Hello,

We run a crop-spraying service and want a 16 L agricultural spraying drone, a hexacopter, for small and steep fields where a tractor can't go. We expect to take 200 a year.

It must carry 16 L of spray and hover for 9 minutes with a full load. A full tank should be sprayed out within 6 minutes. Our chargers serve 12-cell lithium packs, so it has to run at 44.4 V. Packs are changed at every landing, by hand and without tools.

With the rotors turning it must stay inside a 2.7 m circle, as we take off from field tracks. For the road, one person must pack it down without tools, propellers still on, to no more than 1.4 by 1.4 m and 0.7 m high. Two people lift it into the truck with batteries in and the tank empty, so keep that below 28 kg.

Landings are rough. It has to take a 3 g landing with a full tank, including one that comes down on one end of the landing gear. It must also stand fully loaded on a 20 degree slope without tipping.

It works in its own spray drift and in light rain, with the usual pesticides and herbicides in the tank. Arms get broken in this trade, so a bent arm must be replaceable with hand tools, leaving the other five in place.

A small metalworking shop will build it. They can't lay up or mould carbon laminate, though they can buy finished carbon parts, and they have no large presses.

Regards

## Design

**What 40 kg asks of six rotors**

I put the machine at about 24 kg with packs, so 40 kg at take-off. Each rotor then lifts 40 × 9.81 / 6 = 65 N in hover. For gusts and steering I allow 150 N each, or 900 N against 392 N of weight. A 3 g landing is 40 × 9.81 × 3 = 1,180 N. If it arrives on one end of both skids, each end takes 590 N. Tank, spray and packs together pull 690 N on the tank's hangers.

**Propeller size against two envelopes**

Six rotors on a circle stand as far from each other as from the centre. I choose 30 inch propellers (762 mm) at a radius of 825 mm. The discs clear each other by 63 mm and sweep 2 × 825 + 762 = 2,412 mm.

The 2.7 m circle would admit 33 inch ones at 900 mm. Folded, however, their longer arms need the frame about 80 mm higher to keep the blades as far off the ground, which uses up the whole 0.7 m limit. Moving the hinges out by 75 mm instead makes the folded machine 1.43 m long. Propellers of 28 inches need about 7% more hover power and leave 14% of the charge after 9 minutes, not 20%.

**Motor and battery**

At 150 N the propeller needs an estimated 5.7 N m at 3,900 rpm. Torque follows thrust, so hover takes 5.7 × 65 / 150 = 2.5 N m. An 8120-size outrunner of 100 rpm per volt gives 2.9 N m continuously at 30 A and 5.7 N m at 60 A, so it drives directly. Two 6901 bearings, 27 mm apart, carry its shaft.

Hover draws an estimated 118 A. Nine minutes use 17.7 Ah, so I fit two 11 Ah packs in parallel. With all six controllers at 60 A, each pack gives about 182 A, under its 200 A fuse, if they share evenly; that has to be measured.

**Arms that thrust holds shut**

The arms part 423 mm from the centre and fold straight down. Swung sideways by 90 degrees, the motors would stand 584 mm from the centre with all the blades at one height. Set along that circle, the blades would meet their neighbours 337 mm from the motor, and they are 381 mm long; turned clear of one another, they would exceed the 1.4 m limit.

The pivot lies 33 mm under the tube's axis, so thrust presses the joint faces together. Full thrust gives 150 × 0.402 = 60 N m. With the pivot on top, a latch 64 mm from it would have to hold 940 N. As it is, the latch holds only the arm's droop, which equals about 1.5 kg at the rotor: 1.5 × 9.81 × 0.402 / 0.064 = 92 N, or about 280 N at 3 g. A cam slot draws in an eccentric catch and passes dead centre by 3 degrees, so the load keeps the lever shut. The pivot's nut sets about 3 N m of drag, which slows a dropped arm.

Folded, the rotor axes hang 105 mm above the ground. With each propeller turned 10 degrees from level, neighbouring blades pass over and under each other.

**Aluminium tubes instead of laminate**

The outer tube is 6061-T6, 35 by 1 mm. At its locating screw it sees 150 × 0.359 = 54 N m, which is 61 MPa, and about three times that at the hole's edge, against a yield of 240. Repeated gusts tire that edge, so its fatigue life has to be worked out before release. The inner arm is turned from 6061, 38 mm across at the hinge and flaring to 52 at the root. Two clamps, 30 mm apart, hold it between two 3 mm plates, and a peg sets its angle and length.

**Where tank and packs go**

The tank hangs under the centre, so the balance hardly shifts as it empties. The packs can't lie between the plates: the gap is 57 mm and they are 65 high. They lie in a trough in the tank's top, behind a 16 mm ridge and under a strap, where a hand reaches them from the front.

At 200 a year the tank is rotationally moulded in HDPE, 3 mm thick. That process gives no accurate threads, so turned necks and blind screw bosses are spin welded in.

**Legs for a bad landing**

A skid end reaches 180 mm past its fitting: 590 × 0.180 = 106 N m. In 18 by 1.5 mm tube that is 360 MPa, so skids and legs are 7075-T6, which yields at about 500. A 6061 tube of 1 mm wall would see 495 MPa and bend.

The nearer leg takes 590 × 324 / 132 = 1,450 N. The legs lean 22 degrees; braces and cross tubes 143 mm above the ground hold them from spreading. Below that tie the leg bends with 1,450 × 0.051 = 74 N m, or 250 MPa. At the top, webs in the bottom plate spread the load into two arm roots. I estimate up to 210 MPa there against a yield of 240, still to be tested.

**How the shop makes it**

Plates, root clamps and saddles are cut by laser, and drilled or tapped in jigs where needed. Hinges, latches, motor mounts and leg fittings are milled, with inside corners that suit a round cutter. Motor bases, bells and shafts are turned. Canopy and lower shell are injection moulded in ASA. That is much tooling for 200 a year, but it forms posts, screw wells and rain lap in one shot, with 1.5 degrees of draft on the outer walls. Moulding has to go outside, as the shop has no large presses.

Propellers, stators, magnet rings, controllers, pump, packs, avionics and hose fittings are bought.

**Liquid, leads and hoses**

A 48 V diaphragm pump gives 3.5 L/min at up to 3.5 bar. Spray runs through a strainer, pump, flow meter and distributor, then by 6 mm hoses under the arms to six fan nozzles. The power and signal leads run inside the arms, coiled to give 62 mm of slack where the fold takes 47. A four-layer board of heavy copper feeds six motor plugs and two small ones. The controller in each motor mount is potted, so its bay is drained and not sealed.

**Assembly and service**

The arms are laid in their clamps before the top plate goes on. Tank and pump deck slide up the right legs, and the left legs are pushed up through both. An outer tube comes off at its clamps once canopy and avionics tray are off and its leads are unplugged. An inner arm also needs the top plate off, while the other five stay on their pegs. A motor mount is changed with the power plug left on its leads: the cable way is a slot of 22 by 12.5 mm, since a 13 mm hole would stop the 15.6 mm plug and call for soldering. Full thrust bends the wall round the slot with 150 × 0.054 = 8.1 N m. The 10 mm left on each side, 23 mm high and less the 3 mm cover screws, see about 7 MPa.

**Check against the brief**

- 16 L: met; the tank holds about 18 L to the brim.
- 9 minutes' hover: met on the estimated current, with 20% left; to be tested.
- Tank out in 6 minutes: 16 / 3.5 = 4.6 minutes at the pump's rating; to be tested with hoses and tips.
- 44.4 V: met, 12 cells × 3.7 V, with the packs in parallel.
- Packs changed without tools: met, with one buckle and four plugs.
- 2.7 m circle: met, 2.41 m.
- Packed size: met, about 1.17 by 1.27 m and 0.62 m high, with the propellers set by hand. Folding needs no tools and one person: raising an arm again takes (5.9 + 3) / 0.402 = 22 N at the rotor.
- 28 kg: met at an estimated 24.4 kg. My budget was 21.6 kg; aluminium tubes and plates put it an eighth over.
- 3 g landing: met by calculation for skids and legs; plate, braces and fittings to be tested. The rims of a few screw holes may bed in; if that loosens their screws, they need washers.
- 20 degree slope: met. With the mass centre about 0.4 m up, it tips endwise at atan(258 / 400) = 33 degrees.
- Drift and rain: to be tested.
- Pesticides and herbicides: not shown. The EPDM cap seals swell in oil-based products and would need to be FKM; I need the buyer's list to check the other wetted parts.
- Arm replaced with hand tools: met for both tubes and the motor mount.
- 200 a year: not shown, and not costed. The 44 milled aluminium pieces in each machine make 8,800 a year, so the shop's machine hours have to be worked out.

There is no stop button on the machine: the radio stops the motors, and pulling both red plugs isolates the machine. If the radio fails, that means reaching between turning blades, so the pilot also carries a hand-held stop on its own radio link. Its receiver, on the avionics tray, opens a relay in the flight controller's 5 V supply, which ends the signals to all six controllers. The button is guarded and the relay latches, so that neither a slip nor a lost link trips it in flight. That the controllers stop without a signal, and that vibration doesn't open the relay, is still to be tested.

One weak spot can't stay: protection against a short in a motor branch is missed. The branches rely on their controllers' current limits and have no fuses. Those limits can't stop a short in the leads ahead of them, so each branch needs a fuse at the distribution board that carries 60 A and blows before its lead overheats or the packs cut off all six motors. Its melting time has to be matched to the packs' cut-off, and room for six fuses among the board's sockets is still to be checked.

Another stays open: the fold's end stop has no buffer. It needs a rubber one, or a sum showing that the hinge bears a dropped arm. With the tank on, the canopy's screws take a short key.

The model that follows still lacks the fuses, and for safety that holds up its release.

design.py (build123d, millimetres) builds the pieces and their assembly, and ends with product, the parts list, where each made piece names the folder of its shop programs. Part 1 of 4:

FILE: design.py
"""Six-rotor 16 L crop sprayer with arms that fold down. x runs through the side arms, +y is the nose."""

import functools
import math

from build123d import *


# ---- Layout
ARMS = 6
ROTOR_R = 825  # centre to rotor axis
ARM_Z = 540  # floor to the arms' axes
FOLD_R = 423  # centre to the face where an arm parts
FOLD_RANGE, LATCH_OPEN = 90, 90
PROP_ANGLES = (91, 91, 86, 85, 80, 84)
CLEAR = {3: 3.4, 4: 4.5, 5: 5.5}  # clearance holes by thread
LEAD_IN, SQUEEZE, SEAT_PLAY = 0.5, 0.3, 0.15  # on bores, on the diameter of a soft plug or bush, and round a tube in its seat

# ---- Centre frame
PLATE_T, DECK_T = 3, 2
TAB_R, TAB_W = 152, 76  # the plates' six tabs
TOP_CORE, BOTTOM_CORE = 100, 116  # half across the flats of each plate's hexagon
LEG_WEBS, POST_NOTCH_D = (30, 150, 210, 330), 14  # a web from tab to tab leads each leg's load into two arm roots
CLAMP_RS = (114, 144)
CLAMP_T, CLAMP_W, CLAMP_H, CLAMP_GAP, CLAMP_BOLT_Y, CLAMP_TAP = 8, 72, 28.5, 0.6, 31, 12.5
ROOT_CAP_W, ROOT_EAR_H, PLATE_SCREW_Y, PLATE_TAP, ACCESS_D = 54, 14, 22, 8.5, 6
ROOT_PIN_R, ROOT_PIN_L, ROOT_PIN_SEAT = 129, 8, 4.3  # a self-clinching standoff, as a peg: it clocks each arm, and sets its length
TOP_Z = ARM_Z + CLAMP_H + PLATE_T  # upper face of the top plate
BOTTOM_Z = ARM_Z - CLAMP_H - PLATE_T  # lower face of the bottom plate
HATCH_D, WINDOW_D = 140, 84  # the distribution board comes out through the top plate
TRAY_R, TRAY_T, TRAY_SCREW_R = 93, 1.5, 84
TRAY_Z = TOP_Z + TRAY_T
CABLE_SLOT, CABLE_SLOT_Y = (40, 14), (-44, 44)
LEAD_HOLES, LEAD_HOLE_D, GROMMET_BORE = ((-19, 94), (19, 94), (70, -40)), 30, 24  # each lead passes with its plug on
SHELL_SCREW_R, CLINCH_HOLE = 84, 4.2
BOARD_R, BOARD_T, BOARD_HOLE_R, STANDOFF_H = 66, 2, 52, 10
BOARD_Z = BOTTOM_Z + PLATE_T + STANDOFF_H
SOCKET_R = 48  # the six XT60 motor sockets
OUTLETS = ((-14, -22), (14, -22))  # XT30, for the power module and the pump driver
BATTERY_PADS = ((-9, 14), (-25, 14), (9, 14), (25, 14))  # plus and minus of the left pack, then of the right
XT60, XT30 = (15.6, 8.2, 7.2, 4.3), (10.2, 5.2, 5, 2.4)  # length, width, pitch, pin
XT60_HOLE, XT30_HOLE, BATTERY_HOLE = 4.5, 1.8, 5

# ---- Shells, with z = 0 on the seam
WALL, DRAFT = 2.6, 1.5
FACE_R, FACE_HALF = 175, 36  # the faces that the arms leave by
SIDE_R, SIDE_HALF = 166, 42  # the sunken faces between them
RIM_H, SKIRT_H, BELLY_H, BELLY_IN = 33, 34, 42, 9
SHOULDER_RISE, SHOULDER_SCALE = 21, 0.55
HOOD_FOOT = ((0, 163), (58, 143), (108, 100), (129, 32), (128, -48), (98, -140), (0, -163))  # nose to tail, at the rim's height
HOOD_CREST = ((0, 120), (40, 106), (78, 76), (97, 26), (97, -38), (85, -108), (0, -122))
CROWN_H, CROWN_R, CROWN_Y = 66, 750, -25
EDGE_R, CREASE_R = 3, 5
PUCK_Y, PUCK_D, PUCK_H, PUCK_SEAT_D, PUCK_SEAT_H = -109, 56, 16, 44, CROWN_H
PUCK_LEAD_Y, PUCK_LEAD_D, PUCK_CABLE_D = -64, 8, 3
OPENING_D = 56  # round each arm's collar
LAP_H, LAP_PLAY, LAP_KEY = 3, 0.2, 12  # rain lap along the seam, keyed at the nose so that the compass faces forward
POST_H, POST_D, POST_BORE, WELL_Z, BOSS_D, PILOT_D = 16, 10, 6.4, -19, 6.4, 2.3  # screw posts
INSERT_D, INSERT_L, INSERT_HOLE = 4, 6, 3.7
POSTS = ((24, 152), (-24, 152), (24, -152), (-24, -152), (118, 100), (-118, 100), (118, -100), (-118, -100))
UNDER_BOSS_H = 10
AERIAL_ANGLE, AERIAL_SIDE, AERIAL_Z, AERIAL_HOLE, AERIAL_OUT, AERIAL_L = 30, 12, -14, 6.5, 40, 140
LAMP_Z, LAMP_D = -20, 5
COLLAR_D, COLLAR_LIP, COLLAR_GROOVE = 61, 2, 3.8

# ---- Arms
ROOT_R, ROOT_D, ROOT_BORE, ROOT_L = 108, 52, 49, 72
INNER_D, INNER_BORE, INNER_L, FLARE_L = 38, 35, 297, 135
KNEE_X, KNEE_BORE, CONE_END, CONE_BORE = 105, 42.8, 146, 37  # inside of the flare
TUBE_D, TUBE_WALL = 35, 1
SLEEVE_R, FLAT_Z, FLAT_HALF = 21, 22, 6.5  # the socket that both hinge halves and the motor mount share
EAR_L, EAR_Y, EAR_H, EAR_SCREW_Y, EAR_SEAT, EAR_SEAT_D = 9, 28, 7, 24, 6.5, 6
BLEND, LONG_BLEND = 4.2, 6.2  # inside corners, across a socket and along it
FLANGE_R, FLANGE_L = 23.5, 4  # the collar at each joint face
SLIT, SLIT_SAW, SLIT_OFF = 1, 80, 9  # the saw's centre stays SLIT_OFF outside the mouth
KEEPER_IN, KEEPER_HOLE = 14, 3.2  # the locating screw, from the mouth
FORK_L, FORK_BORE, FORK_HALF, FORK_GAP = 53, 34, 15.7, 16
TONGUE_L, TONGUE_BORE, TONGUE_SEAT, TONGUE_HALF = 57, 32, 20, 6.95
PIVOT_Z, PIVOT_D, PIVOT_L, KNUCKLE_R, KNUCKLE_CORNER, GUSSET_L = -33, 6, 30, 8, 5, 20
HEEL, HEEL_DROP = -PIVOT_Z - FLAT_Z, 13  # meets the fork's underside when the arm hangs
BUSH_D, BUSH_L, BUSH_FLANGE_D, BUSH_FLANGE_T = 8, 6, 12, 1  # the pivot's nut draws the cheeks onto both flanges until the fold drags with 3 N m
PAD_Z, PAD_EDGE, TONGUE_PAD_L = 28, 2, 36  # the pads under the latch
LATCH_X, LATCH_PIN_L, LATCH_SINK, LATCH_HEAD_SEAT = -9, 10, 1.5, 11  # it swivels on a shoulder screw
LEVER_W, LEVER_H, LEVER_NOSE, LEVER_CORNER, LEVER_PLAY = 18, 12, 48, 3, 0.2
LATCH_Z = PAD_Z + LEVER_PLAY
CATCH_R, CATCH_D, CATCH_H, CATCH_BORE, CATCH_THROW, TOMMY_D = 24, 9, 6, 4.1, 0.6, 2  # an eccentric, turned until the lever shuts with 30 N
CAM_DEPTH, CAM_ROOM, CAM_CORNER, CAM_MOUTH, OVER_CENTRE = 8.5, 0.7, 3.2, 2, 3  # the slot under the lever, and its degrees past dead centre
DETENT_R, DETENT_D, DETENT_L, DETENT_BALL, DETENT_STROKE, DIMPLE_D = 41, 4, 9, 2.5, 0.8, 2.1  # a ball plunger
DETENT_OUT = LEVER_PLAY + (DIMPLE_D + DETENT_BALL * (1 - math.sqrt(2))) / 2  # how far its ball stands out, in the dimple
LATCH_RANGE = 360 - math.degrees(math.asin((LEVER_W + CATCH_D) / 2 / CATCH_R))  # until its back meets the catch
TIE_R = 358
SLACK_R, SLACK_PITCH, SLACK_TURNS = 13.5, 100, 2  # the leads lie coiled in the inner arm: 62 of slack for the 47 that a fold takes

# ---- Motor mount, about the rotor axis with z = 0 on the tube's axis
MOUNT_R, MOUNT_H, NOSE_X, NOSE_R, WAIST_R, BODY_X = 46, 23, 20, 36, 35, -64
MOUTH_X, TUBE_STOP, SLEEVE_END = -92, -54, -48.5
BAY_R, BAY_X, BAY_CORNER, ROOF_T = 42.5, 38, 6.5, 3.5  # the controller's bay
PASSAGE, PASSAGE_L, PASSAGE_Z, PHASE_X, PHASE_D = (22, 12.5), 18, -10, -27, 12  # cable ways: the first passes an XT60 plug through its sleeve
COVER_T, DRAIN_X, DRAIN_D = 1.5, -36, 3  # the controller is potted, so its bay is drained and not sealed
COVER_SCREWS, BLOCK_SCREWS, TAP_DEPTH = ((-50, 15), (-50, -15)), ((45, 16), (45, -16)), 12
COVER_Z = -MOUNT_H - COVER_T
ESC_SIZE, ESC_AT = (52, 34, 14), (6, -10)  # off centre, to leave room for the motor's plugs
PHASE_PLUG_XS, PHASE_PLUG_D, PHASE_PLUG_L, PHASE_PIN, LEAD_D = (-8, -1.5, 5), 5.6, 14, (4, 7), 4.2  # 4 mm bullets on 12 AWG
TUBE_L = ROTOR_R + TUBE_STOP - FOLD_R - TONGUE_SEAT

# ---- Motor, 8120 size
BASE_D, BASE_T, SPIGOT_D, SPIGOT_H, MOTOR_PCD = 74, 7, 30, 1.5, 45
HUB_D, HUB_STEP_D, HUB_BORE = 32, 36, 21
BEARING_BORE, BEARING_D, BEARING_W, BEARING_ZS, BEARING_PRESS = 12, 24, 6, (1.5, 28.5), 0.01  # 6901, in K7 seats
STATOR_D, STATOR_Z, STATOR_H, YOKE_DS, TEETH, TOOTH_W = 81, 14.5, 20, (54, 61), 36, 2.6
RING_D, RING_T, RING_Z, RING_H, MAGNETS, MAGNET_SIZE = 88.6, 1.5, 13.5, 22, 42, (1.9, 5)
BELL_D, BELL_Z, BELL_STEP_D, BELL_UNDER, BELL_RIM, BELL_TOP, BELL_SEAT_D = 91.6, 11, 86, 42.5, 45, 49, 38
BELL_BOSS_D, BELL_BOSS_Z = 18, RING_Z + RING_H  # makes the shaft's seat a whole diameter long
SHAFT_Z, SHAFT_PRESS, SHAFT_PILOT_H = -1, 0.03, 9
HEAD_D, HEAD_T, HEAD_SEAT_D, HEAD_SEAT_Z = 14.5, 1.3, 15, 47.5  # the shaft's head, sunk in the bell, takes the thrust
SHIM_D, SHIM_T = 18, 1  # DIN 988, picked to set the end play
GROOVE_D, GROOVE_W, CIRCLIP_T = 11.5, 1.1, 1  # DIN 471, 12 x 1

# ---- Propeller, 30 x 10.5 inch
PROP_BORE, PROP_PCD, HUB_H, HUB_PAD_D, PROP_CAP_D, PROP_CAP_T = 10, 22, 11, 31, 32, 3
BLADE = (  # radius, leading edge y and z, trailing edge y and z, thickness, 1 for a full section and 0 for an aerofoil
    (0, 18, 5.5, -18, 5.5, 10, 1), (36, 18, 5.5, -18, 5.5, 10, 1), (52, 18, 6, -22, 3, 8.5, 0.6), (72, 19, 7, -35, -7, 7.2, 0.1),
    (100, 23, 8, -44, -14, 6, 0), (130, 24, 8, -46, -14, 5.2, 0), (170, 25, 8, -44, -10, 4.5, 0), (240, 24, 8, -35, -3, 3.6, 0),
    (310, 20, 8, -23, 2, 2.7, 0), (362, 17, 8, -14, 4.5, 2, 0), (381, 7, 7.5, -10, 5.5, 1.6, 0))
BLADE_EDGE, BLADE_CAMBER, BLADE_STATIONS = 1, 0.035, 30

# ---- Nozzle
NOZZLE_X, BLOCK_H, BLOCK_BAR, BLOCK_TAIL_W = 45, 17, (44, 20), 16
GALLERY_D, GALLERY_Z, PORT_DEPTH = 5, 9, 8
STALK_D, STALK_L, SPOUT_L, SPOUT_SCREW_Z = 18, 39, 16, 6
STALK_NUT, BODY_DROP, BODY_THREAD_L, VALVE_SCREW_Z = (16, 8.4), 48, 13.5, -24  # the lock nut's flats and height, and the nozzle body under the spout
STALK_BORE, STALK_THREAD, STALK_PITCH, STALK_STUBS, STALK_RELIEF = 5, 10, 1, (22, 21), (8.6, 2)
NOZZLE_BODY_H, NOZZLE_CAP_H, VALVE_Z = 38, 20, -20
G8, G8_PITCH, G8_CORE, G4, G4_PITCH = 9.73, 0.907, 8.8, 13.16, 1.337  # ISO 228 G1/8 and G1/4
HOSE_D, MAIN_HOSE_D = 6, 8

# ---- Landing gear
GEAR_D, GEAR_WALL, LEG_WALL = 18, 1, 1.5
GEAR_SEAT = GEAR_D + SEAT_PLAY
SKID_X, SKID_Z, SKID_L, FOAM_D, FOAM_L = 327, 16, 516, 32, 163
LEG_Y, LEG_LEAN, BRACE_Z, CROSS_Y = 66, 22, 143, 21
TEE_D, TEE_FLOOR, TEE_REACH, TEE_BOLT_Z, TEE_SHOULDER = 23, 11, 33, 23, 12
TEE_EAR_X, TEE_EAR_H, TEE_EAR_W, TEE_SCREW_X = 20, 4.5, 10, 16
TEE_SAW, TEE_SAW_X, BOLT_SEAT, BOLT_SEAT_D = 50, 31, 10.2, 11
LEG_SIN, LEG_COS = math.sin(math.radians(LEG_LEAN)), math.cos(math.radians(LEG_LEAN))
LEG_TOP = (BOTTOM_Z - SKID_Z) / LEG_COS  # along the leg, from the skid to the plate
LEG_TOP_X = SKID_X - LEG_TOP * LEG_SIN
SOCKET_FLOOR, SOCKET_L, SOCKET_NECK, SOCKET_FOOT, SOCKET_FOOT_T = 17, 47, 21, 31, 11
SOCKET_SCREWS, SOCKET_TAP = ((-24, 6.5), (-24, -6.5), (-3, 0)), 9.5  # from the leg's axis on the plate
LEG_L = LEG_TOP - SOCKET_FLOOR - TEE_FLOOR
BRACE_AT = (BRACE_Z - SKID_Z) / LEG_COS
BRACE_X = SKID_X - BRACE_AT * LEG_SIN
BRACE_L, CROSS_L = 2 * (LEG_Y - TEE_FLOOR), 2 * (BRACE_X - TEE_FLOOR)
HANGER_Z, HANGER_L, HANGER_W, HANGER_T, HANGER_END = 397, 26, 14, 5, 8
HANGER_AT = (HANGER_Z - SKID_Z) / LEG_COS
HANGER_X = SKID_X - HANGER_AT * LEG_SIN
SADDLE_T, SADDLE_L, SADDLE_H, SADDLE_SCREW_Y, SADDLE_TAP = 8, 88, 26, 38, 10
LINER_T, LINER_SET = 3, 2.4  # rubber under each tube, free and squeezed
DECK_Z = BRACE_Z + GEAR_D / 2  # underside of the pump and radar plates
PUMP_X, PUMP_Z, PUMP_TAIL, PUMP_HEAD_Y, PUMP_PORT_Y, PUMP_PORT_X = 188, 190, -68, 12, 46, 41
PORT_SPIGOT = (13, 8)
PUMP_FEET, PUMP_FOOT_T = ((-33, -54), (33, -54), (-33, 0), (33, 0)), 4
PUMP_PLATE, PUMP_SADDLE_X = (104, -72, 44), 45  # width, rear and front edge
RADAR_PLATE, RADAR_SADDLE_X, RADAR_SIZE, RADAR_Y, RADAR_SCREW_X = (80, -128, 44), 30, (80, 64, 18), -96, 28

# ---- Tank, in the product's frame
TANK_HALF, TANK_PART, TANK_BILGE, TANK_WALL, TANK_EDGE = 175, 348, 150, 3, 10
TANK_KNEE, KNEE_R, TANK_TOP, LEDGE_X = 367, 16, 400, 154
TANK_REAR, TANK_FRONT, REAR_HOLLOW, END_LEAN, END_SLOPE = -169, 192, 900, 26, 42
BAY_TOP_X, BAY_FLOOR_X, BAY_Z, BAY_REAR, BAY_EDGE = 106, 96, 374, -118, 6
NECK_X, NECK_Y, NECK_R, BULB_R, NECK_SHOULDER, NECK_BLEND = 238, 150, 28, 31, 379, 2
NECK_THREAD, NECK_PITCH, NECK_L, NECK_BORE, NECK_HOLE = 50, 2, 17, 38, 44
NECK_FLANGE, NECK_RELIEF = (52, 3), (47, 3)
OUTLET_Y = 75
TANK_BOTTOM = TANK_PART - TANK_BILGE
NECK_ROOT_X, TANK_NUT_X = 136, 128
TANK_BOSS_D, TANK_BOSS_T, TANK_BOSS_HOLE, TANK_BOSS_NOSE = 32, 2, 26, (14, 13)  # blind, and nearly as wide as the ledge
TANK_INSERT_D, TANK_INSERT_L, TANK_INSERT_HOLE = 6, 10, 5.9  # an M5 heat-set insert, under its knurl
TANK_DIMPLE_AT, TANK_DIMPLE_R, TANK_DIMPLE_H = (148, -100), 6, 1.5
CAP_D, CAP_H, CAP_DEPTH, CAP_RELIEF, VENT_D = 58, 18, 15, (51, 3), 6
FLUTES, FLUTE_D, FLUTE_DEPTH, FLUTE_L = 12, 10, 2, 14
OUTLET_H, STRAINER_D, STRAINER_H = 29, 22, 28
SEAL_DS, SEAL_T, SEAL_SET = (NECK_BORE, CAP_RELIEF[0]), 2, 1.6
PACK_SIZE, PACK_Y, FOOT_SIZE, FOOT_Y, FOOT_T = (90, 200, 65), -8, (76, 24), 84, 3  # the two packs that the bay takes, and the pads that they lie on
RIDGE_SIZE, RIDGE_CORNER, RIDGE_DRAFT = (150, 30, 16), 12, 15  # the packs lie between it and the trough's rear wall
STRAP_W, STRAP_T = 25, 1.5
PACK_Z, PACKS_HALF = BAY_Z + FOOT_T, PACK_SIZE[0] + FOOT_T / 2  # two more pads keep the packs apart

# ---- Avionics on the tray: length, width, height and place
CONTROLLER, POWER_MODULE, BUS_HUB = ((48, 68, 17), (0, 0)), ((34, 54, 14), (-62, -14)), ((36, 50, 12), (62, 14))
RECEIVER, PUMP_DRIVER = ((44, 26, 11), (0, 74)), ((46, 26, 11), (0, -74))
STOP_RECEIVER = ((30, 26, 11), (-54, 37))  # its relay cuts the flight controller's supply
PAD_T = 3
JACK, JACK_PITCH, PUMP_JACK = (5.5, 4, 4), 7.5, (13, 5, 8)  # width, height and depth of a unit's sockets
DISTRIBUTOR_SCREWS, METER_R, METER_ANGLE, METER_SCREW_Y, HOSE_DROP = ((0, -26), (0, 26)), 72, 30, 21, 9  # under the lower shell

UP, DOWN = (Align.CENTER, Align.CENTER, Align.MIN), (Align.CENTER, Align.CENTER, Align.MAX)
X, Y, Z = Vector(1, 0, 0), Vector(0, 1, 0), Vector(0, 0, 1)


def polar(r, angle, side=0):
    """The point r out along that angle and `side` to the left of it."""
    c, s = math.cos(math.radians(angle)), math.sin(math.radians(angle))
    return r * c - side * s, r * s + side * c


def ring_of(r, count, start=0):
    return [polar(r, start + k * 360 / count) for k in range(count)]


def touch(point, centre, r, hand):
    """Where a line from the point touches the circle, on the one hand (1) or the other (-1)."""
    dx, dy = point[0] - centre[0], point[1] - centre[1]
    x, y = polar(r, math.degrees(math.atan2(dy, dx) + hand * math.acos(r / math.hypot(dx, dy))))
    return centre[0] + x, centre[1] + y


def stand(point, way):
    """A place at the point, with its z along the way."""
    return Location(Plane(origin=point, z_dir=way))


def outline(*points):
    """A flat figure through the points, whichever way round they run."""
    area = sum(a[0] * b[1] - b[0] * a[1] for a, b in zip(points, points[1:] + points[:1]))
    with BuildSketch() as figure:
        Polygon(*(points if area > 0 else points[::-1]), align=None)
    return figure.sketch


def corners(sketch, test):
    return [v for v in sketch.vertices() if test(v.X, v.Y)]


def hollow_corners(sketch):
    """The vertices at which a flat figure turns inward."""
    face = sketch.face()
    covered = lambda v: sum(face.is_inside(Vector(v) + Vector(*polar(0.05, a + 1))) for a in range(0, 360, 10))
    return [v for v in sketch.vertices() if covered(v) > 19]


def half_section(*points):
    """Radius and height of a round piece, ready to be revolved about z."""
    return Plane.XZ * outline(*points)


def drill_depth(d, depth, core):
    """How far the drill goes for a blind thread of that depth."""
    return depth + 2 * (d - core) + 0.5


def drilled(d, depth, core=None):
    """A blind hole down from z = 0 that ends in the drill's point; a tapped one runs on at its core size."""
    r, end = (core or d) / 2, drill_depth(d, depth, core) if core else depth
    steps = [(d / 2, -depth), (r, -depth)] if core else []
    with BuildPart() as hole:
        revolve(half_section((0, 0), (d / 2, 0), *steps, (r, -end), (0, -end - 0.6 * r)), Axis.Z)
    return hole.part


def socket_bore(d, depth):
    """A flat-bottomed bore down from z = 0, with its lead-in."""
    with BuildPart() as bore:
        revolve(half_section((0, 0), (d / 2 + LEAD_IN, 0), (d / 2, -LEAD_IN), (d / 2, -depth), (0, -depth)), Axis.Z)
    return bore.part


# ================================================================ Shells
def rim(inset, z, scale=1, sunken=True):
    """The body's plan at height z: six arm faces, and the sides between them."""
    points = []
    for k in range(ARMS):
        half = FACE_HALF - inset * (0.45 if sunken else 0.27)
        points += [polar(FACE_R - inset, 60 * k, -half), polar(FACE_R - inset, 60 * k, half)]
        if sunken:
            points += [polar(SIDE_R - inset, 60 * k + 30, s * (SIDE_HALF + 0.15 * inset)) for s in (-1, 1)]
    return Pos(0, 0, z) * outline(*[(x * scale, y * scale) for x, y in points])


def lean(height):
    return height * math.tan(math.radians(DRAFT))


def shield(half, z):
    """The hood's plan: a pointed nose, full flanks and a curved tail."""
    with BuildSketch(Plane.XY.offset(z)) as plan:
        with BuildLine():
            Spline(*half[:-1])
            ThreePointArc(half[-2], half[-1], (-half[-2][0], half[-2][1]))
            Spline(*[(-x, y) for x, y in half[-2::-1]])
        make_face()
    return plan.sketch


@functools.cache
def canopy_body(wall):
    """All that lies under the canopy's outer face, or with a wall, under its inner one."""
    with BuildPart() as hood:
        loft([shield(HOOD_FOOT, RIM_H - 1.3 * wall), shield(HOOD_CREST, CROWN_H + 1 - 1.3 * wall)], ruled=True)
        with Locations(Location((0, CROWN_Y, CROWN_H - CROWN_R), (90, 0, 0))):
            Sphere(CROWN_R - wall, rotation=(0, 0, -90), mode=Mode.INTERSECT)
        if not wall:
            fillet([e for e in hood.edges() if e.bounding_box().max.Z > RIM_H + 1], CREASE_R)
    with BuildPart() as body:
        fall = SHOULDER_RISE * 0.1 / (1 - SHOULDER_SCALE)
        loft([rim(0, -1, 1.1, False), rim(0, RIM_H - fall - wall, 1.1, False), rim(0, RIM_H + SHOULDER_RISE - wall, SHOULDER_SCALE, False)], ruled=True)
        loft([rim(wall, 0), rim(wall + lean(CROWN_H), CROWN_H)], ruled=True, mode=Mode.INTERSECT)
        if not wall:
            fillet([e for e in body.edges() if 1 < e.bounding_box().max.Z < RIM_H + 10], EDGE_R)
        add(hood.part)
        with Locations((0, PUCK_Y, PUCK_SEAT_H - wall)):
            Cone(PUCK_SEAT_D / 2 + 1.5 - wall, PUCK_SEAT_D / 2 - wall, 10, align=DOWN)
    return body.part


@functools.cache
def belly_body(wall):
    """The same for the lower shell."""
    with BuildPart() as body:
        loft([rim(wall, 0), rim(wall + lean(SKIRT_H), -SKIRT_H + 0.45 * wall), rim(BELLY_IN + 0.45 * wall, -BELLY_H + wall)], ruled=True)
        if not wall:
            fillet([e for e in body.edges() if e.center().Z < -1], EDGE_R)
    return body.part


def arm_openings(side):
    """The half-round notches for the collars; on the other side of the seam they run on straight."""
    with BuildPart() as notch:
        with BuildSketch(Plane.YZ.offset(FACE_R - 8)):
            Circle(OPENING_D / 2)
            Rectangle(OPENING_D, 2 * LAP_H + 2, align=(Align.CENTER, Align.MAX if side > 0 else Align.MIN))
        extrude(amount=12)
    return [Rot(0, 0, 60 * k) * notch.part for k in range(ARMS)]


def seam_lap(play):
    with BuildPart() as lap:
        loft([rim(WALL / 2 + play, 0), rim(WALL / 2 + play + lean(LAP_H), LAP_H - play)], ruled=True)
        with Locations((0, SIDE_R, 0)):
            Box(LAP_KEY + 2 * play, 4 * WALL, LAP_H + 1, align=UP, mode=Mode.SUBTRACT)
    return lap.part


def pin(d, height, way=1):
    """A boss or core pin with a degree of draft: d at z = 0, thickening as it runs that way."""
    with BuildPart() as cone:
        revolve(half_section((0, 0), (d / 2, 0), (d / 2 + height / 80, way * height), (0, way * height)), Axis.Z)
    return cone.part


def canopy_bosses():
    """Cored up to the roof, each with the seat of a heat-set insert."""
    with BuildPart() as bosses:
        with Locations(*[(x, y, POST_H) for x, y in POSTS]):
            add(pin(2 * INSERT_D, CROWN_H))
        add(Pos(0, 0, 1) * canopy_body(WALL), mode=Mode.INTERSECT)
        with Locations(*[(x, y, CROWN_H) for x, y in POSTS]):
            add(pin(INSERT_HOLE - 1.4, CROWN_H, -1), mode=Mode.SUBTRACT)
        with Locations(*[(x, y, POST_H + INSERT_L + 1) for x, y in POSTS]):
            add(pin(INSERT_HOLE, INSERT_L + 1, -1), mode=Mode.SUBTRACT)
    return bosses.part


def canopy_openings():
    return [*arm_openings(1), Pos(0, PUCK_LEAD_Y, CROWN_H) * pin(PUCK_LEAD_D, 10, -1)]


def make_canopy():
    with BuildPart() as canopy:
        add(canopy_body(0))
        add(canopy_body(WALL), mode=Mode.SUBTRACT)
        add(seam_lap(-LAP_PLAY / 2), mode=Mode.SUBTRACT)
        add(canopy_bosses())
        add(canopy_openings(), mode=Mode.SUBTRACT)
    return canopy.part


LEGS = [(sx, sy) for sx in (1, -1) for sy in (-1, 1)]
SHELL_SCREWS = ring_of(SHELL_SCREW_R, ARMS)
METER_SCREWS = tuple(polar(METER_R, METER_ANGLE, s * METER_SCREW_Y) for s in (-1, 1))
AERIAL_ROOT = Vector(*polar(SIDE_R - lean(-AERIAL_Z), AERIAL_ANGLE, AERIAL_SIDE), AERIAL_Z)
AERIAL_WAY = Vector(*polar(1, AERIAL_ANGLE), -lean(1)).normalized()


def belly_bosses():
    """Posts for the canopy's screws, feet against the bottom plate, and bosses for what hangs underneath."""
    floor = -BELLY_H + WALL
    with BuildPart() as bosses:
        with Locations(*[(x, y, POST_H) for x, y in POSTS]):
            add(pin(POST_D, POST_H - floor + 1, -1))
        with Locations(*[(x, y, BOTTOM_Z - ARM_Z) for x, y in SHELL_SCREWS]):
            add(pin(BOSS_D + 1, BOTTOM_Z - ARM_Z - floor + 1, -1))
        with Locations(*[(x, y, UNDER_BOSS_H - BELLY_H) for x, y in DISTRIBUTOR_SCREWS + METER_SCREWS]):
            add(pin(BOSS_D - 0.6, UNDER_BOSS_H - WALL + 1, -1))
    return bosses.part


def belly_holes():
    """What the mould forms from below: screw wells, pilot holes, cable holes and the legs' windows."""
    with BuildPart() as holes:
        with Locations(*[(x, y, WELL_Z) for x, y in POSTS]):
            add(pin(POST_BORE, BELLY_H, -1))
        with Locations(*[(x, y, POST_H) for x, y in POSTS]):
            add(pin(CLEAR[3] - 0.2, POST_H - WELL_Z + 1, -1))
        with Locations(*[(x, y, BOTTOM_Z - ARM_Z) for x, y in SHELL_SCREWS]):
            add(pin(CLEAR[3], 12, -1))
        with Locations(*[(x, y, UNDER_BOSS_H - BELLY_H - 1.5) for x, y in DISTRIBUTOR_SCREWS + METER_SCREWS]):
            add(pin(PILOT_D - 0.1, UNDER_BOSS_H, -1))
        with Locations(*[(x, y, WALL - BELLY_H) for x, y in LEAD_HOLES]):
            add(pin(LEAD_HOLE_D, WALL + 1, -1))
        with BuildSketch(Plane.XY.offset(-BELLY_H - 1)):
            with Locations(*[(sx * (LEG_TOP_X - 7.5), sy * LEG_Y) for sx, sy in LEGS]):
                RectangleRounded(SOCKET_FOOT + 19, TEE_D + 2.5, 2.5)
        extrude(amount=BELLY_H - SKIRT_H + 3, taper=1)
    return holes.part


def moulded_belly():
    with BuildPart() as shell:
        add(belly_body(0))
        add(seam_lap(LAP_PLAY / 2))
        add(belly_room(), mode=Mode.SUBTRACT)
        add(belly_bosses())
        add(arm_openings(-1), mode=Mode.SUBTRACT)
        add(belly_holes(), mode=Mode.SUBTRACT)
    return shell.part


def belly_room():
    with BuildPart() as room:
        add(belly_body(WALL))
        loft([rim(WALL, 0), rim(WALL - lean(LAP_H), LAP_H + 1)], ruled=True)
    return room.part


def make_lower_shell():
    with BuildPart() as shell:
        add(moulded_belly())
        with Locations(stand(AERIAL_ROOT, AERIAL_WAY)):
            Cylinder(AERIAL_HOLE / 2, 8, mode=Mode.SUBTRACT)
        with Locations(stand((0, SIDE_R, LAMP_Z), Y)):
            Cylinder(LAMP_D / 2, 8, mode=Mode.SUBTRACT)
    return shell.part


def make_arm_collar():
    bore, neck, lip, g = ROOT_D / 2, OPENING_D / 2, COLLAR_D / 2, COLLAR_GROOVE / 2
    end = g + COLLAR_LIP
    with BuildPart() as collar:
        revolve(half_section((bore, -end), (lip - 1, -end), (lip - 1, -g), (neck, -g), (neck, g), (lip, g), (lip, end - 0.8), (lip - 0.8, end), (bore, end)), Axis.Z)
    return collar.part


# ================================================================ Tank
def end_wall(reach, wall):
    """What lies beyond an end wall, seen from the side: the wall stands `reach` from the sketch's axis at the parting."""
    low, high = TANK_BOTTOM - 30, TANK_TOP + 20
    with BuildSketch() as beyond:
        add(outline((0, low), (reach + END_LEAN * (TANK_PART - low) / TANK_BILGE, low), (reach, TANK_PART), (reach + 1, TANK_KNEE),
                    (reach + 1 + END_SLOPE * (high - TANK_KNEE) / (TANK_TOP - TANK_KNEE), high), (0, high)))
        fillet(corners(beyond, lambda x, z: z == TANK_KNEE), KNEE_R)
        fillet(corners(beyond, lambda x, z: abs(z - TANK_PART) < 0.01), 5 * KNEE_R)
        if wall:
            offset(amount=wall, kind=Kind.INTERSECTION)
            Rectangle(2 * reach, 2 * high, align=(Align.MIN, Align.MIN), mode=Mode.INTERSECT)
    return beyond.sketch


def tank_section(wall):
    flat = TANK_HALF - TANK_BILGE
    knee = (flat + math.sqrt(TANK_BILGE**2 - (TANK_KNEE - TANK_PART) ** 2), TANK_KNEE)
    with BuildSketch() as section:
        with BuildLine():
            Line((-LEDGE_X, TANK_TOP), (LEDGE_X, TANK_TOP))
            Line((-flat, TANK_BOTTOM), (flat, TANK_BOTTOM))
            for s in (1, -1):
                Line((s * LEDGE_X, TANK_TOP), (s * knee[0], knee[1]))
                ThreePointArc((s * knee[0], knee[1]), (s * TANK_HALF, TANK_PART), (s * flat, TANK_BOTTOM))
        make_face()
        fillet(corners(section, lambda x, z: z > TANK_PART), KNEE_R)
        if wall:
            offset(amount=-wall)
    return section.sketch


def creases(part):
    """The edges at which two faces meet at an angle."""
    normals = {}
    for face in part.faces():
        for edge in face.edges():
            normals.setdefault(edge, []).append(face.normal_at(edge @ 0.5))
    return [edge for edge, pair in normals.items() if pair[0].get_angle(pair[-1]) > 10]


def pack_ridge(wall):
    width, length, height = RIDGE_SIZE
    inset = wall * math.tan(math.radians(45 - RIDGE_DRAFT / 2))
    with BuildPart() as ridge:
        with BuildSketch(Plane.XY.offset(BAY_Z - wall)):
            with Locations((0, PACK_Y + (PACK_SIZE[1] + length) / 2)):
                RectangleRounded(width - 2 * inset, length - 2 * inset, RIDGE_CORNER - inset)
        extrude(amount=height, taper=RIDGE_DRAFT)
        fillet(ridge.edges().group_by(Axis.Z)[-1], BAY_EDGE - wall)
    return ridge.part


@functools.cache
def tank_body(wall):
    """The tank's outside, or with a wall, the room in it."""
    with BuildPart() as tank:
        extrude(Plane.XZ * tank_section(wall), TANK_FRONT + 20, both=True)
        middle = (0, TANK_REAR - REAR_HOLLOW, 0)  # the rear wall is hollowed in plan
        revolve(Pos(middle) * Plane.XZ.location * end_wall(REAR_HOLLOW, wall), Axis(middle, Z), 180, mode=Mode.SUBTRACT)
        extrude(Plane((0, TANK_FRONT + 100, 0), -Y, -X) * end_wall(100, wall), TANK_HALF + 5, both=True, mode=Mode.SUBTRACT)
        sides = [f for f in tank.faces() if f.bounding_box().size.Y > TANK_FRONT]
        fillet([e for f in sides for e in f.edges() if e.bounding_box().size.Y < TANK_FRONT], TANK_EDGE - wall)
        slope = math.degrees(math.atan2(BAY_TOP_X - BAY_FLOOR_X, TANK_TOP - BAY_Z))
        with BuildPart(mode=Mode.SUBTRACT) as bay:  # the battery's trough, open toward the nose
            with BuildSketch(Plane.XY.offset(BAY_Z - wall)):
                with Locations((0, BAY_REAR + 10 - 0.7 * wall)):
                    Rectangle(2 * (BAY_FLOOR_X + 0.7 * wall), 2 * TANK_FRONT, align=(Align.CENTER, Align.MIN))
            extrude(amount=40, taper=-slope)
            fillet(bay.edges().group_by(Axis.Z)[0] + bay.edges().group_by(Axis.Z)[1], 4 + wall)
            add(pack_ridge(wall), mode=Mode.SUBTRACT)
            fillet([e for e in creases(bay.part) if e.bounding_box().max.Z < BAY_Z + 1], 4 + wall)
        fillet(creases(tank.part), BAY_EDGE - wall)
        with Locations(*[stand((s * NECK_X, NECK_Y, TANK_PART), X * s) for s in (1, -1)]):
            Cylinder(NECK_R - wall, NECK_X - NECK_ROOT_X, align=DOWN)
        fillet([e for e in creases(tank.part) if abs(e.center().X) < TANK_HALF + 5], NECK_BLEND + wall)
        with Locations((NECK_X, NECK_Y, TANK_PART), (-NECK_X, NECK_Y, TANK_PART)):
            add(filler_bulb(wall))
        with Locations(*[(s * TANK_DIMPLE_AT[0], TANK_DIMPLE_AT[1], TANK_TOP - TANK_DIMPLE_H + TANK_DIMPLE_R) for s in (1, -1)]):
            Sphere(TANK_DIMPLE_R + wall, rotation=(0, 90, 0), mode=Mode.SUBTRACT)
    return tank.part


def filler_bulb(wall):
    r, top = BULB_R - wall, NECK_SHOULDER - TANK_PART - wall
    with BuildPart() as bulb:
        with BuildSketch(Plane.XZ) as side:
            with BuildLine():
                RadiusArc((r, 0), (0, -r), r)
                Polyline((r, 0), (r - 1, top), (0, top), (0, -r))
            make_face()
            fillet(corners(side, lambda x, z: x > 1 and z > top - 1), 4 - wall)
        revolve(axis=Axis.Z)
    return bulb.part.rotate(Axis.Z, 90)


TANK_NUTS = [(sx * TANK_NUT_X, sy * LEG_Y, TANK_TOP) for sx, sy in LEGS] + [(s * TANK_NUT_X, 0, TANK_TOP) for s in (1, -1)]
TANK_MOUTHS = [((NECK_X, NECK_Y, NECK_SHOULDER), Z), ((-NECK_X, NECK_Y, NECK_SHOULDER), Z), ((0, OUTLET_Y, TANK_BOTTOM), -Z)]


def make_tank():
    with BuildPart() as tank:  # rotationally moulded; 18 L to the brim for 16 L of spray
        add(tank_body(0))
        add(tank_body(TANK_WALL), mode=Mode.SUBTRACT)
        with Locations(*[stand(*mouth) for mouth in TANK_MOUTHS]):
            Cylinder(NECK_HOLE / 2, 4 * TANK_WALL, mode=Mode.SUBTRACT)
        with Locations(*TANK_NUTS):
            Cylinder(TANK_BOSS_HOLE / 2, 4 * TANK_WALL, mode=Mode.SUBTRACT)
    return tank.part


# ================================================================ Propellers
def blade_row(r):
    """The blade's sizes at radius r, on a smooth curve through its rows."""
    k = max(i for i, row in enumerate(BLADE[:-1]) if row[0] <= r)
    rate = lambda i, j: (BLADE[i + 1][j] - BLADE[i][j]) / (BLADE[i + 1][0] - BLADE[i][0])

    def slope(i, j):
        p, q = rate(max(i - 1, 0), j), rate(min(i, len(BLADE) - 2), j)
        return 2 * p * q / (p + q) if p * q > 0 else 0

    h = BLADE[k + 1][0] - BLADE[k][0]
    t = (r - BLADE[k][0]) / h
    return [(1 + 2 * t) * (1 - t) ** 2 * BLADE[k][j] + t * (1 - t) ** 2 * h * slope(k, j) + t * t * (3 - 2 * t) * BLADE[k + 1][j] + t * t * (t - 1) * h * slope(k + 1, j) for j in range(1, 7)]


def blade_line(x, side):
    """Poles of the back (side 1), face (-1) or mean line (0) at x, from -y to +y, of the anticlockwise propeller."""
    lead_y, lead_z, trail_y, trail_z, thick, full = blade_row(abs(x))
    poles = []
    for u, foil, boxy in zip((0, 0.02, 0.3, 0.7, 0.98, 1), (0, 1, 1.75, 0.75, 0.04, 0), (0, 1.2, 1.02, 1.02, 1.2, 0)):
        bow = 5 * BLADE_CAMBER * (lead_y - trail_y) * u * (1 - u) * (1 - full)
        half = BLADE_EDGE / 2 + (thick - BLADE_EDGE) / 2 * (foil + (boxy - foil) * full)
        y = lead_y + (trail_y - lead_y) * u
        poles.append(Vector(x, y if x >= 0 else -y, lead_z + (trail_z - lead_z) * u + bow + side * half))
    return poles[::-1] if x >= 0 else poles


def blade_stations():
    return [BLADE[-1][0] * k / BLADE_STATIONS for k in range(-BLADE_STATIONS, BLADE_STATIONS + 1)]


def blade_section(x):
    back, face = blade_line(x, 1), blade_line(x, -1)[::-1]
    return Face(Wire([Edge.make_bezier(*back), Edge.make_line(back[-1], face[0]), Edge.make_bezier(*face), Edge.make_line(face[-1], back[0])]))


def hub_pad():
    pad = HUB_PAD_D / 2
    with BuildPart() as hub:
        revolve(half_section((0, 0), (pad, 0), (pad + 0.6, HUB_H / 2), (pad, HUB_H), (0, HUB_H)), Axis.Z)
    return hub.part


PROP_SCREWS = ring_of(PROP_PCD / 2, 4, 45)


def make_propeller_ccw():
    with BuildPart() as prop:  # bought, balanced and drilled: woven carbon and epoxy, solid at the hub
        loft([blade_section(x) for x in blade_stations()])
        add(hub_pad())
        Hole(PROP_BORE / 2)
        with Locations(*PROP_SCREWS):
            Hole(CLEAR[3] / 2)
    return prop.part


def make_propeller_cw():
    with BuildPart() as prop:
        add(mirror(make_propeller_ccw(), Plane.XZ, mode=Mode.PRIVATE))
    return prop.part


# ================================================================ Centre frame
CLAMP_BOLTS, PLATE_SCREWS = ([polar(r, 60 * k, s * y) for k in range(ARMS) for r in CLAMP_RS for s in (1, -1)] for y in (CLAMP_BOLT_Y, PLATE_SCREW_Y))
ROOT_PINS = ring_of(ROOT_PIN_R, ARMS)
BOARD_HOLES = [polar(BOARD_HOLE_R, a) for a in (30, 150, 210, 330)]
TRAY_SCREWS = [polar(TRAY_SCREW_R, a) for a in (60, 120, 240, 300)]
SOCKET_HOLES = [(sx * (LEG_TOP_X + dx), sy * LEG_Y + dy) for sx, sy in LEGS for dx, dy in SOCKET_SCREWS]


def star(core, lobes=(), webs=()):
    with BuildSketch() as plan:
        RegularPolygon(core, ARMS, major_radius=False)
        with PolarLocations(0, ARMS):
            Rectangle(TAB_R, TAB_W, align=(Align.MIN, Align.CENTER))
        for centre in lobes:
            with Locations(centre):
                Rectangle(2 * SOCKET_FOOT, TEE_D + 3)
        for angle in webs:
            add(outline((0, 0), *[polar(TAB_R, angle + s * 180 / ARMS, -s * TAB_W / 2) for s in (-1, 1)]))
        if webs:
            with Locations(*POSTS):
                Circle(POST_NOTCH_D / 2, mode=Mode.SUBTRACT)
        fillet(plan.vertices(), 3)
    return plan.sketch


def make_top_plate():
    with BuildPart() as plate:
        extrude(star(TOP_CORE), PLATE_T)
        with BuildSketch():
            Circle(HATCH_D / 2)
            for centres, d in ((PLATE_SCREWS, CLEAR[4]), (CLAMP_BOLTS, ACCESS_D), (TRAY_SCREWS, CLINCH_HOLE)):
                with Locations(*centres):
                    Circle(d / 2)
        extrude(amount=PLATE_T, mode=Mode.SUBTRACT)
    return plate.part


def make_avionics_tray():
    with BuildPart() as tray:
        with BuildSketch():
            Circle(TRAY_R)
            with Locations(*TRAY_SCREWS):
                Circle(CLEAR[3] / 2, mode=Mode.SUBTRACT)
            with Locations(*[(0, y) for y in CABLE_SLOT_Y]):
                SlotOverall(*CABLE_SLOT, mode=Mode.SUBTRACT)
        extrude(amount=TRAY_T)
    return tray.part


def make_bottom_plate():
    with BuildPart() as plate:
        extrude(star(BOTTOM_CORE, [(sx * (LEG_TOP_X + 9 - SOCKET_FOOT), sy * LEG_Y) for sx, sy in LEGS], LEG_WEBS), PLATE_T)
        with BuildSketch():
            Circle(WINDOW_D / 2)
            for centres, d in ((PLATE_SCREWS + SOCKET_HOLES, CLEAR[4]), (BOARD_HOLES, CLEAR[3]), (SHELL_SCREWS + ROOT_PINS, CLINCH_HOLE), (LEAD_HOLES, LEAD_HOLE_D)):
                with Locations(*centres):
                    Circle(d / 2)
        extrude(amount=PLATE_T, mode=Mode.SUBTRACT)
    return plate.part


def clamp_half(ear):
    """Lying flat with the arm's axis along z, and tapped for the plate that its back lies against."""
    with BuildPart() as half:
        with BuildSketch():
            with Locations((0, CLAMP_GAP / 2)):
                Rectangle(CLAMP_W, ear - CLAMP_GAP / 2, align=(Align.CENTER, Align.MIN))
                Rectangle(ROOT_CAP_W, CLAMP_H - CLAMP_GAP / 2, align=(Align.CENTER, Align.MIN))
            Circle(ROOT_D / 2, mode=Mode.SUBTRACT)
        extrude(amount=CLAMP_T / 2, both=True)
        with Locations(*[stand((s * PLATE_SCREW_Y, CLAMP_H, 0), Y) for s in (1, -1)]):
            add(drilled(4, PLATE_TAP, 3.3), mode=Mode.SUBTRACT)
    return half.part


def make_root_clamp():
    with BuildPart() as clamp:
        add(clamp_half(CLAMP_H))
        with Locations(*[stand((s * CLAMP_BOLT_Y, CLAMP_GAP / 2, 0), -Y) for s in (1, -1)]):
            add(drilled(4, CLAMP_TAP, 3.3), mode=Mode.SUBTRACT)
    return clamp.part


def make_root_cap():
    with BuildPart() as cap:
        add(clamp_half(ROOT_EAR_H))
        with Locations(*[stand((s * CLAMP_BOLT_Y, ROOT_EAR_H, 0), Y) for s in (1, -1)]):
            Hole(CLEAR[4] / 2)
    return cap.part


def make_damping_pad():
    with BuildPart() as pad:
        with BuildSketch():
            RectangleRounded(*CONTROLLER[0][:2], 4)
        extrude(amount=PAD_T)
    return pad.part


def make_distribution_board():
    with BuildPart() as board:
        with BuildSketch():
            Circle(BOARD_R)
            with Locations(*BOARD_HOLES):
                Circle(1.6, mode=Mode.SUBTRACT)
            with PolarLocations(SOCKET_R, ARMS), GridLocations(0, XT60[2], 1, 2):
                Circle(XT60_HOLE / 2, mode=Mode.SUBTRACT)
            with Locations(*OUTLETS), GridLocations(XT30[2], 0, 2, 1):
                Circle(XT30_HOLE / 2, mode=Mode.SUBTRACT)
            with Locations(*BATTERY_PADS):
                Circle(BATTERY_HOLE / 2, mode=Mode.SUBTRACT)
        extrude(amount=BOARD_T)
    return board.part


# ================================================================ Arms: x runs outward along the tube
INNER_KEEPER, FORK_DEPTH = FOLD_R - FORK_L + KEEPER_IN - ROOT_R, ROOT_R + INNER_L - FOLD_R + FORK_L


def make_inner_arm():
    root, tube = ROOT_D / 2, INNER_D / 2
    with BuildPart() as arm:
        with BuildSketch():
            with BuildLine():
                Polyline((ROOT_L + FLARE_L, tube), (INNER_L - LEAD_IN, tube), (INNER_L, tube - LEAD_IN), (INNER_L, INNER_BORE / 2), (CONE_END + 1, INNER_BORE / 2),
                         (CONE_END, CONE_BORE / 2), (KNEE_X, KNEE_BORE / 2), (ROOT_L, ROOT_BORE / 2), (0, ROOT_BORE / 2), (0, root - LEAD_IN), (LEAD_IN, root), (ROOT_L, root))
                TangentArc((ROOT_L + FLARE_L, tube), (ROOT_L, root), tangent=(-1, 0))
            make_face()
        revolve(axis=Axis.X)
        with Locations((INNER_KEEPER, 0, tube)):
            Hole(KEEPER_HOLE / 2, 3)
        with Locations(stand((ROOT_PIN_R - ROOT_R, 0, -root), -Z)):
            CounterSinkHole(ROOT_PIN_SEAT / 2, ROOT_PIN_SEAT / 2 + LEAD_IN, 3, 90)
    return arm.part


def make_outer_tube():
    with BuildPart() as tube:
        with BuildSketch(Plane.YZ):
            Circle(TUBE_D / 2)
            Circle(TUBE_D / 2 - TUBE_WALL, mode=Mode.SUBTRACT)
        extrude(amount=TUBE_L)
        with Locations(*[(x, 0, TUBE_D / 2) for x in TUBE_KEEPERS]):
            Hole(KEEPER_HOLE / 2, 3)
    return tube.part

TUBE_KEEPERS = (TONGUE_L - TONGUE_SEAT - KEEPER_IN, TUBE_L - (TUBE_STOP - MOUTH_X) + KEEPER_IN)


def sleeve_section(keel=0, pad=False, flange=False):
    """A tube socket seen along its axis: round, with a flat or a pad on top, a pinch lug on each side and perhaps a keel."""
    y, z = touch((FLAT_HALF, FLAT_Z), (0, 0), SLEEVE_R, -1)
    with BuildSketch() as section:
        Circle(FLANGE_R if flange else SLEEVE_R)
        add(outline((0, 0), (y, z), (FLAT_HALF, FLAT_Z), (-FLAT_HALF, FLAT_Z), (-y, z)))
        Rectangle(2 * EAR_Y, 2 * EAR_H)
        if pad:
            Rectangle(2 * FLAT_HALF, PAD_Z, align=(Align.CENTER, Align.MIN))
        if keel:
            Rectangle(2 * keel, HEEL_DROP - PIVOT_Z, align=(Align.CENTER, Align.MAX))
        fillet(hollow_corners(section), LONG_BLEND)
        if pad and not flange:
            fillet(section.vertices().group_by(Axis.Y)[-1], PAD_EDGE)  # the detent's ball rides up on it
    return Plane.YZ * section.sketch


def sleeve_plan(length, flange_from=0):
    """The same from above, with its mouth on x = 0: the lugs remain only there."""
    with BuildSketch() as plan:
        Rectangle(length, 2 * SLEEVE_R, align=(Align.MIN, Align.CENTER))
        Rectangle(EAR_L, 2 * EAR_Y, align=(Align.MIN, Align.CENTER))
        if flange_from:
            with Locations((flange_from, 0)):
                Rectangle(length - flange_from, 2 * EAR_Y, align=(Align.MIN, Align.CENTER))
        fillet(hollow_corners(plan), BLEND)
        fillet(corners(plan, lambda x, y: x < EAR_L + 1 and abs(y) > EAR_Y - 1), 2.5)
        if flange_from:
            with Locations((2 * EAR_L, FLANGE_R), (2 * EAR_L, -FLANGE_R - EAR_Y)):
                Rectangle(length, EAR_Y, align=(Align.MIN, Align.MIN), mode=Mode.SUBTRACT)
    return plan.sketch


def sleeve(length, keel=0, face=0, pad=0):
    """A socket; that of a hinge half has a pad, a keel and a flange at its joint face."""
    with BuildPart() as body:
        extrude(sleeve_section(), length, dir=X)
        if keel:
            if pad > GUSSET_L:
                extrude(Pos(face - pad) * sleeve_section(0, True), length - face + pad, dir=X)
            extrude(Pos(face - GUSSET_L) * sleeve_section(keel, True), length - face + GUSSET_L, dir=X)
            extrude(Pos(face - FLANGE_L) * sleeve_section(keel, True, True), length - face + FLANGE_L, dir=X)
        extrude(sleeve_plan(length, keel and face - FLANGE_L), 2 * EAR_Y, both=True, mode=Mode.INTERSECT)
    return body.part


def sleeve_cuts(bore, depth):
    """The tube's seat, the slit, and the holes of the two pinch screws and the locating screw."""
    with BuildPart() as cuts:
        with Locations(stand((0, 0, 0), -X)):
            add(socket_bore(bore + SEAT_PLAY, depth))
        with Locations((-SLIT_OFF, 0, 0)):
            Cylinder(SLIT_SAW / 2, SLIT)
        with Locations(*[(EAR_L / 2, s * EAR_SCREW_Y, 0) for s in (1, -1)]):
            Cylinder(3 / 2, 2 * EAR_H, align=DOWN)
            Cylinder(CLEAR[3] / 2, EAR_SEAT, align=UP)
        with Locations(*[(EAR_L / 2, s * EAR_SCREW_Y, EAR_SEAT) for s in (1, -1)]):
            Cylinder(EAR_SEAT_D / 2, EAR_H, align=UP)
        with Locations((KEEPER_IN, 0, 0)):
            Cylinder(3 / 2, FLAT_Z, align=UP)
    return cuts.part


def knuckle_side(front, sleeve_end):
    """What is kept of a hinge half, seen from the side, with the joint face on x = 0 and the sleeve toward -x."""
    centre, toe = (0, PIVOT_Z), (-GUSSET_L, -FLAT_Z - 1)
    with BuildSketch() as lug:
        with Locations(centre):
            Circle(KNUCKLE_R)
        add(outline((0, -FLAT_Z), (-GUSSET_L, -FLAT_Z), toe, touch(toe, centre, KNUCKLE_R, 1), centre))
        add(front)
        with Locations((0, -FLAT_Z)):
            Rectangle(sleeve_end, FLAT_Z + PAD_Z, align=(Align.MAX, Align.MIN))
    return Plane.XZ * lug.sketch


def make_hinge_fork():
    """The fixed half, with its joint face on x = 0."""
    with BuildSketch() as nose:
        with Locations((0, PIVOT_Z)):
            Rectangle(KNUCKLE_R, KNUCKLE_R, align=(Align.MIN, Align.MIN))
        fillet(nose.vertices().group_by(Axis.X)[-1].sort_by(Axis.Y)[-1], KNUCKLE_CORNER)
    with BuildPart() as fork:
        add(Pos(-FORK_L) * sleeve(FORK_L + KNUCKLE_R, FORK_HALF, FORK_L))
        extrude(knuckle_side(nose.sketch, FORK_L), 2 * EAR_Y, both=True, mode=Mode.INTERSECT)
        with Locations((0, 0, -FLAT_Z)):
            Box(4 * GUSSET_L, FORK_GAP, 3 * KNUCKLE_R, align=DOWN, mode=Mode.SUBTRACT)
        add(Pos(-FORK_L) * sleeve_cuts(INNER_D, FORK_DEPTH), mode=Mode.SUBTRACT)
        with Locations(stand((0, 0, 0), X)):
            add(socket_bore(FORK_BORE, FORK_L), mode=Mode.SUBTRACT)
        with Locations(stand((0, 0, PIVOT_Z), Y)):
            Cylinder(PIVOT_D / 2, 2 * EAR_Y, mode=Mode.SUBTRACT)
        with Locations((LATCH_X, 0, PAD_Z)):
            Cylinder(PIVOT_D / 2, LATCH_SINK, align=DOWN, mode=Mode.SUBTRACT)
            Cylinder(5 / 2, PAD_Z, align=DOWN, mode=Mode.SUBTRACT)
    return fork.part


def make_hinge_tongue():
    """The folding half, with its joint face on x = 0 and its sleeve toward -x; it is turned round when fitted."""
    with BuildSketch() as nose:
        centre, heel, top = (0, PIVOT_Z), (HEEL, PIVOT_Z - HEEL_DROP), PIVOT_Z + KNUCKLE_R
        add(outline(centre, (0, top), (HEEL, top), heel, touch(heel, centre, KNUCKLE_R, -1)))
        fillet(nose.vertices().group_by(Axis.X)[-1].sort_by(Axis.Y)[-1], KNUCKLE_R)
        fillet(nose.vertices().group_by(Axis.X)[-1].sort_by(Axis.Y)[0], 1.5)
    with BuildPart() as tongue:
        add(Pos(-TONGUE_L) * sleeve(TONGUE_L + HEEL, TONGUE_HALF, TONGUE_L, TONGUE_PAD_L))
        extrude(knuckle_side(nose.sketch, TONGUE_L), 2 * EAR_Y, both=True, mode=Mode.INTERSECT)
        add(Pos(-TONGUE_L) * sleeve_cuts(TUBE_D, TONGUE_L - TONGUE_SEAT), mode=Mode.SUBTRACT)
        with Locations(stand((0, 0, 0), X)):
            add(socket_bore(TONGUE_BORE, TONGUE_L), mode=Mode.SUBTRACT)
        with Locations(stand((0, 0, PIVOT_Z), Y)):
            Cylinder(BUSH_D / 2, 2 * EAR_Y, mode=Mode.SUBTRACT)
        with Locations(CATCH_SCREW):
            Cylinder(4 / 2, PAD_Z, align=DOWN, mode=Mode.SUBTRACT)
        with Locations(DIMPLE):
            Cone(0, DIMPLE_D / 2, DIMPLE_D / 2, align=DOWN, mode=Mode.SUBTRACT)
    return tongue.part


CATCH_SCREW, DIMPLE = (-LATCH_X - CATCH_R, -CATCH_THROW, PAD_Z), (-LATCH_X - DETENT_R, 0, PAD_Z)  # on the tongue
LEVER_HUB = LATCH_PIN_L - LATCH_SINK - LEVER_PLAY - 0.1  # under the shoulder screw's head


def make_latch():
    """Swung in line with the arm, the slot's outer flank draws the catch in, passes dead centre, and holds the joint faces shut."""
    side, r, over = LEVER_W / 2, CATCH_D / 2, math.radians(OVER_CENTRE)
    flank = lambda y: (CATCH_R + (r + y * math.sin(over)) / math.cos(over), y)
    back = CATCH_R - r - CAM_ROOM
    with BuildPart() as latch:
        with BuildSketch() as plan:
            Circle(side)
            Rectangle(LEVER_NOSE, LEVER_W, align=(Align.MIN, Align.CENTER))
            fillet(plan.vertices().group_by(Axis.X)[-1], LEVER_CORNER)
        extrude(amount=LEVER_H)
        with BuildSketch() as slot:
            add(outline(flank(r), (back, r), (back, -r / 2), (math.sqrt(back**2 - side**2), -side), (back, -LEVER_W), (LEVER_NOSE, -LEVER_W), (LEVER_NOSE, -side), flank(-side)))
            fillet(slot.vertices().group_by(Axis.Y)[-1], CAM_CORNER)
            fillet(corners(slot, lambda x, y: CATCH_R < x < LEVER_NOSE and y == -side), CAM_MOUTH)
        extrude(amount=CAM_DEPTH, mode=Mode.SUBTRACT)
        Hole(PIVOT_D / 2 + 0.015)
        with Locations((0, 0, LEVER_HUB)):
            Cylinder(LATCH_HEAD_SEAT / 2, LEVER_H, align=UP, mode=Mode.SUBTRACT)
        with Locations((DETENT_R, 0)):
            Hole(DETENT_D / 2)
    return latch.part


def make_catch_pin():
    with BuildPart() as catch:
        Cylinder(CATCH_D / 2, CATCH_H, align=UP)
        with Locations((0, CATCH_THROW)):
            Hole(CATCH_BORE / 2)
        with Locations(stand((0, 0, CATCH_H / 2), -Y)):  # for a tommy bar
            Cylinder(TOMMY_D / 2, CATCH_D, align=UP, mode=Mode.SUBTRACT)
    return catch.part


# ================================================================ Motor mount
def mount_plan(start):
    """A round seat under the motor, a nose over the nozzle, and a waist that runs in to the sleeve."""
    c = (MOUNT_R - NOSE_R) / NOSE_X
    s = math.sqrt(1 - c * c)
    with BuildSketch() as plan:
        Circle(MOUNT_R)
        with Locations((NOSE_X, 0)):
            Circle(NOSE_R)
        add(outline((MOUNT_R * c, MOUNT_R * s), (NOSE_X + NOSE_R * c, NOSE_R * s), (NOSE_X + NOSE_R * c, -NOSE_R * s), (MOUNT_R * c, -MOUNT_R * s)))
        Rectangle(-start, 2 * SLEEVE_R, align=(Align.MAX, Align.CENTER))
        fillet(corners(plan, lambda x, y: start + 1 < x < -MOUNT_R / 2), WAIST_R)
    return plan.sketch


def bay_plan():
    with BuildSketch() as plan:
        Circle(BAY_R)
        with Locations((BAY_X, 0)):
            Rectangle(BAY_R, 2 * BAY_R, align=(Align.MIN, Align.CENTER), mode=Mode.SUBTRACT)
        fillet(corners(plan, lambda x, y: x > 0), BAY_CORNER)
    return plan.sketch


MOTOR_SCREWS = ring_of(MOTOR_PCD / 2, 4, 45)


def make_motor_mount():
    with BuildPart() as mount:
        extrude(mount_plan(BODY_X), -MOUNT_H)
        add(Pos(MOUTH_X) * sleeve(SLEEVE_END - MOUTH_X))
        add(Pos(MOUTH_X) * sleeve_cuts(TUBE_D, TUBE_STOP - MOUTH_X), mode=Mode.SUBTRACT)
        extrude(Pos(0, 0, -ROOF_T) * bay_plan(), -MOUNT_H, mode=Mode.SUBTRACT)
        with BuildSketch(Plane((TUBE_STOP, 0, PASSAGE_Z), Y, X)):
            SlotOverall(*PASSAGE)
        extrude(amount=PASSAGE_L, mode=Mode.SUBTRACT)
        Hole(SPIGOT_D / 2 + 0.05, SPIGOT_H + 0.2)
        with Locations(*MOTOR_SCREWS):
            Hole(CLEAR[4] / 2, ROOF_T)
        with Locations((PHASE_X, 0)):
            Hole(PHASE_D / 2, ROOF_T)
        with Locations(*[stand((x, y, -MOUNT_H), -Z) for x, y in COVER_SCREWS + BLOCK_SCREWS]):
            add(drilled(3, TAP_DEPTH, 2.5), mode=Mode.SUBTRACT)
    return mount.part


def make_mount_cover():
    with BuildPart() as cover:
        with BuildSketch():
            add(mount_plan(BODY_X + 4))
            with Locations(*COVER_SCREWS, *BLOCK_SCREWS):
                Circle(CLEAR[3] / 2, mode=Mode.SUBTRACT)
            with Locations((DRAIN_X, 0)):
                Circle(DRAIN_D / 2, mode=Mode.SUBTRACT)
        extrude(amount=COVER_T)
    return cover.part


SPOUT_THREAD, SPOUT_DRILL = STALK_STUBS[0] + 1.5 * STALK_PITCH, SPOUT_L + GALLERY_Z + 3


def make_nozzle_block():
    """Hangs under the cover, from z = 0 down: the hose comes in along x, and the stalk screws into the spout below."""
    with BuildPart() as block:
        with BuildSketch() as plan:
            with Locations((NOZZLE_X, 0)):
                RectangleRounded(*BLOCK_BAR, 5, rotation=90)
            Rectangle(NOZZLE_X, BLOCK_TAIL_W, align=(Align.MIN, Align.CENTER))
            fillet(hollow_corners(plan), 6)
        extrude(amount=-BLOCK_H)
        with Locations(*BLOCK_SCREWS):
            Hole(CLEAR[3] / 2)
        with Locations(stand((0, 0, GALLERY_Z - BLOCK_H), -X)):
            add(drilled(G8, PORT_DEPTH, G8_CORE), mode=Mode.SUBTRACT)
            add(drilled(GALLERY_D, NOZZLE_X), mode=Mode.SUBTRACT)
        with Locations((NOZZLE_X, 0, -BLOCK_H - SPOUT_L)):
            Cylinder(STALK_D / 2, SPOUT_L, align=UP)
            Cylinder(STALK_THREAD / 2, SPOUT_THREAD, align=UP, mode=Mode.SUBTRACT)
            Cylinder((STALK_THREAD - STALK_PITCH) / 2, SPOUT_DRILL, align=UP, mode=Mode.SUBTRACT)
        with Locations(stand((NOZZLE_X, 0, -BLOCK_H - SPOUT_SCREW_Z), X)):
            Cylinder(3 / 2, STALK_D, align=UP, mode=Mode.SUBTRACT)
    return block.part
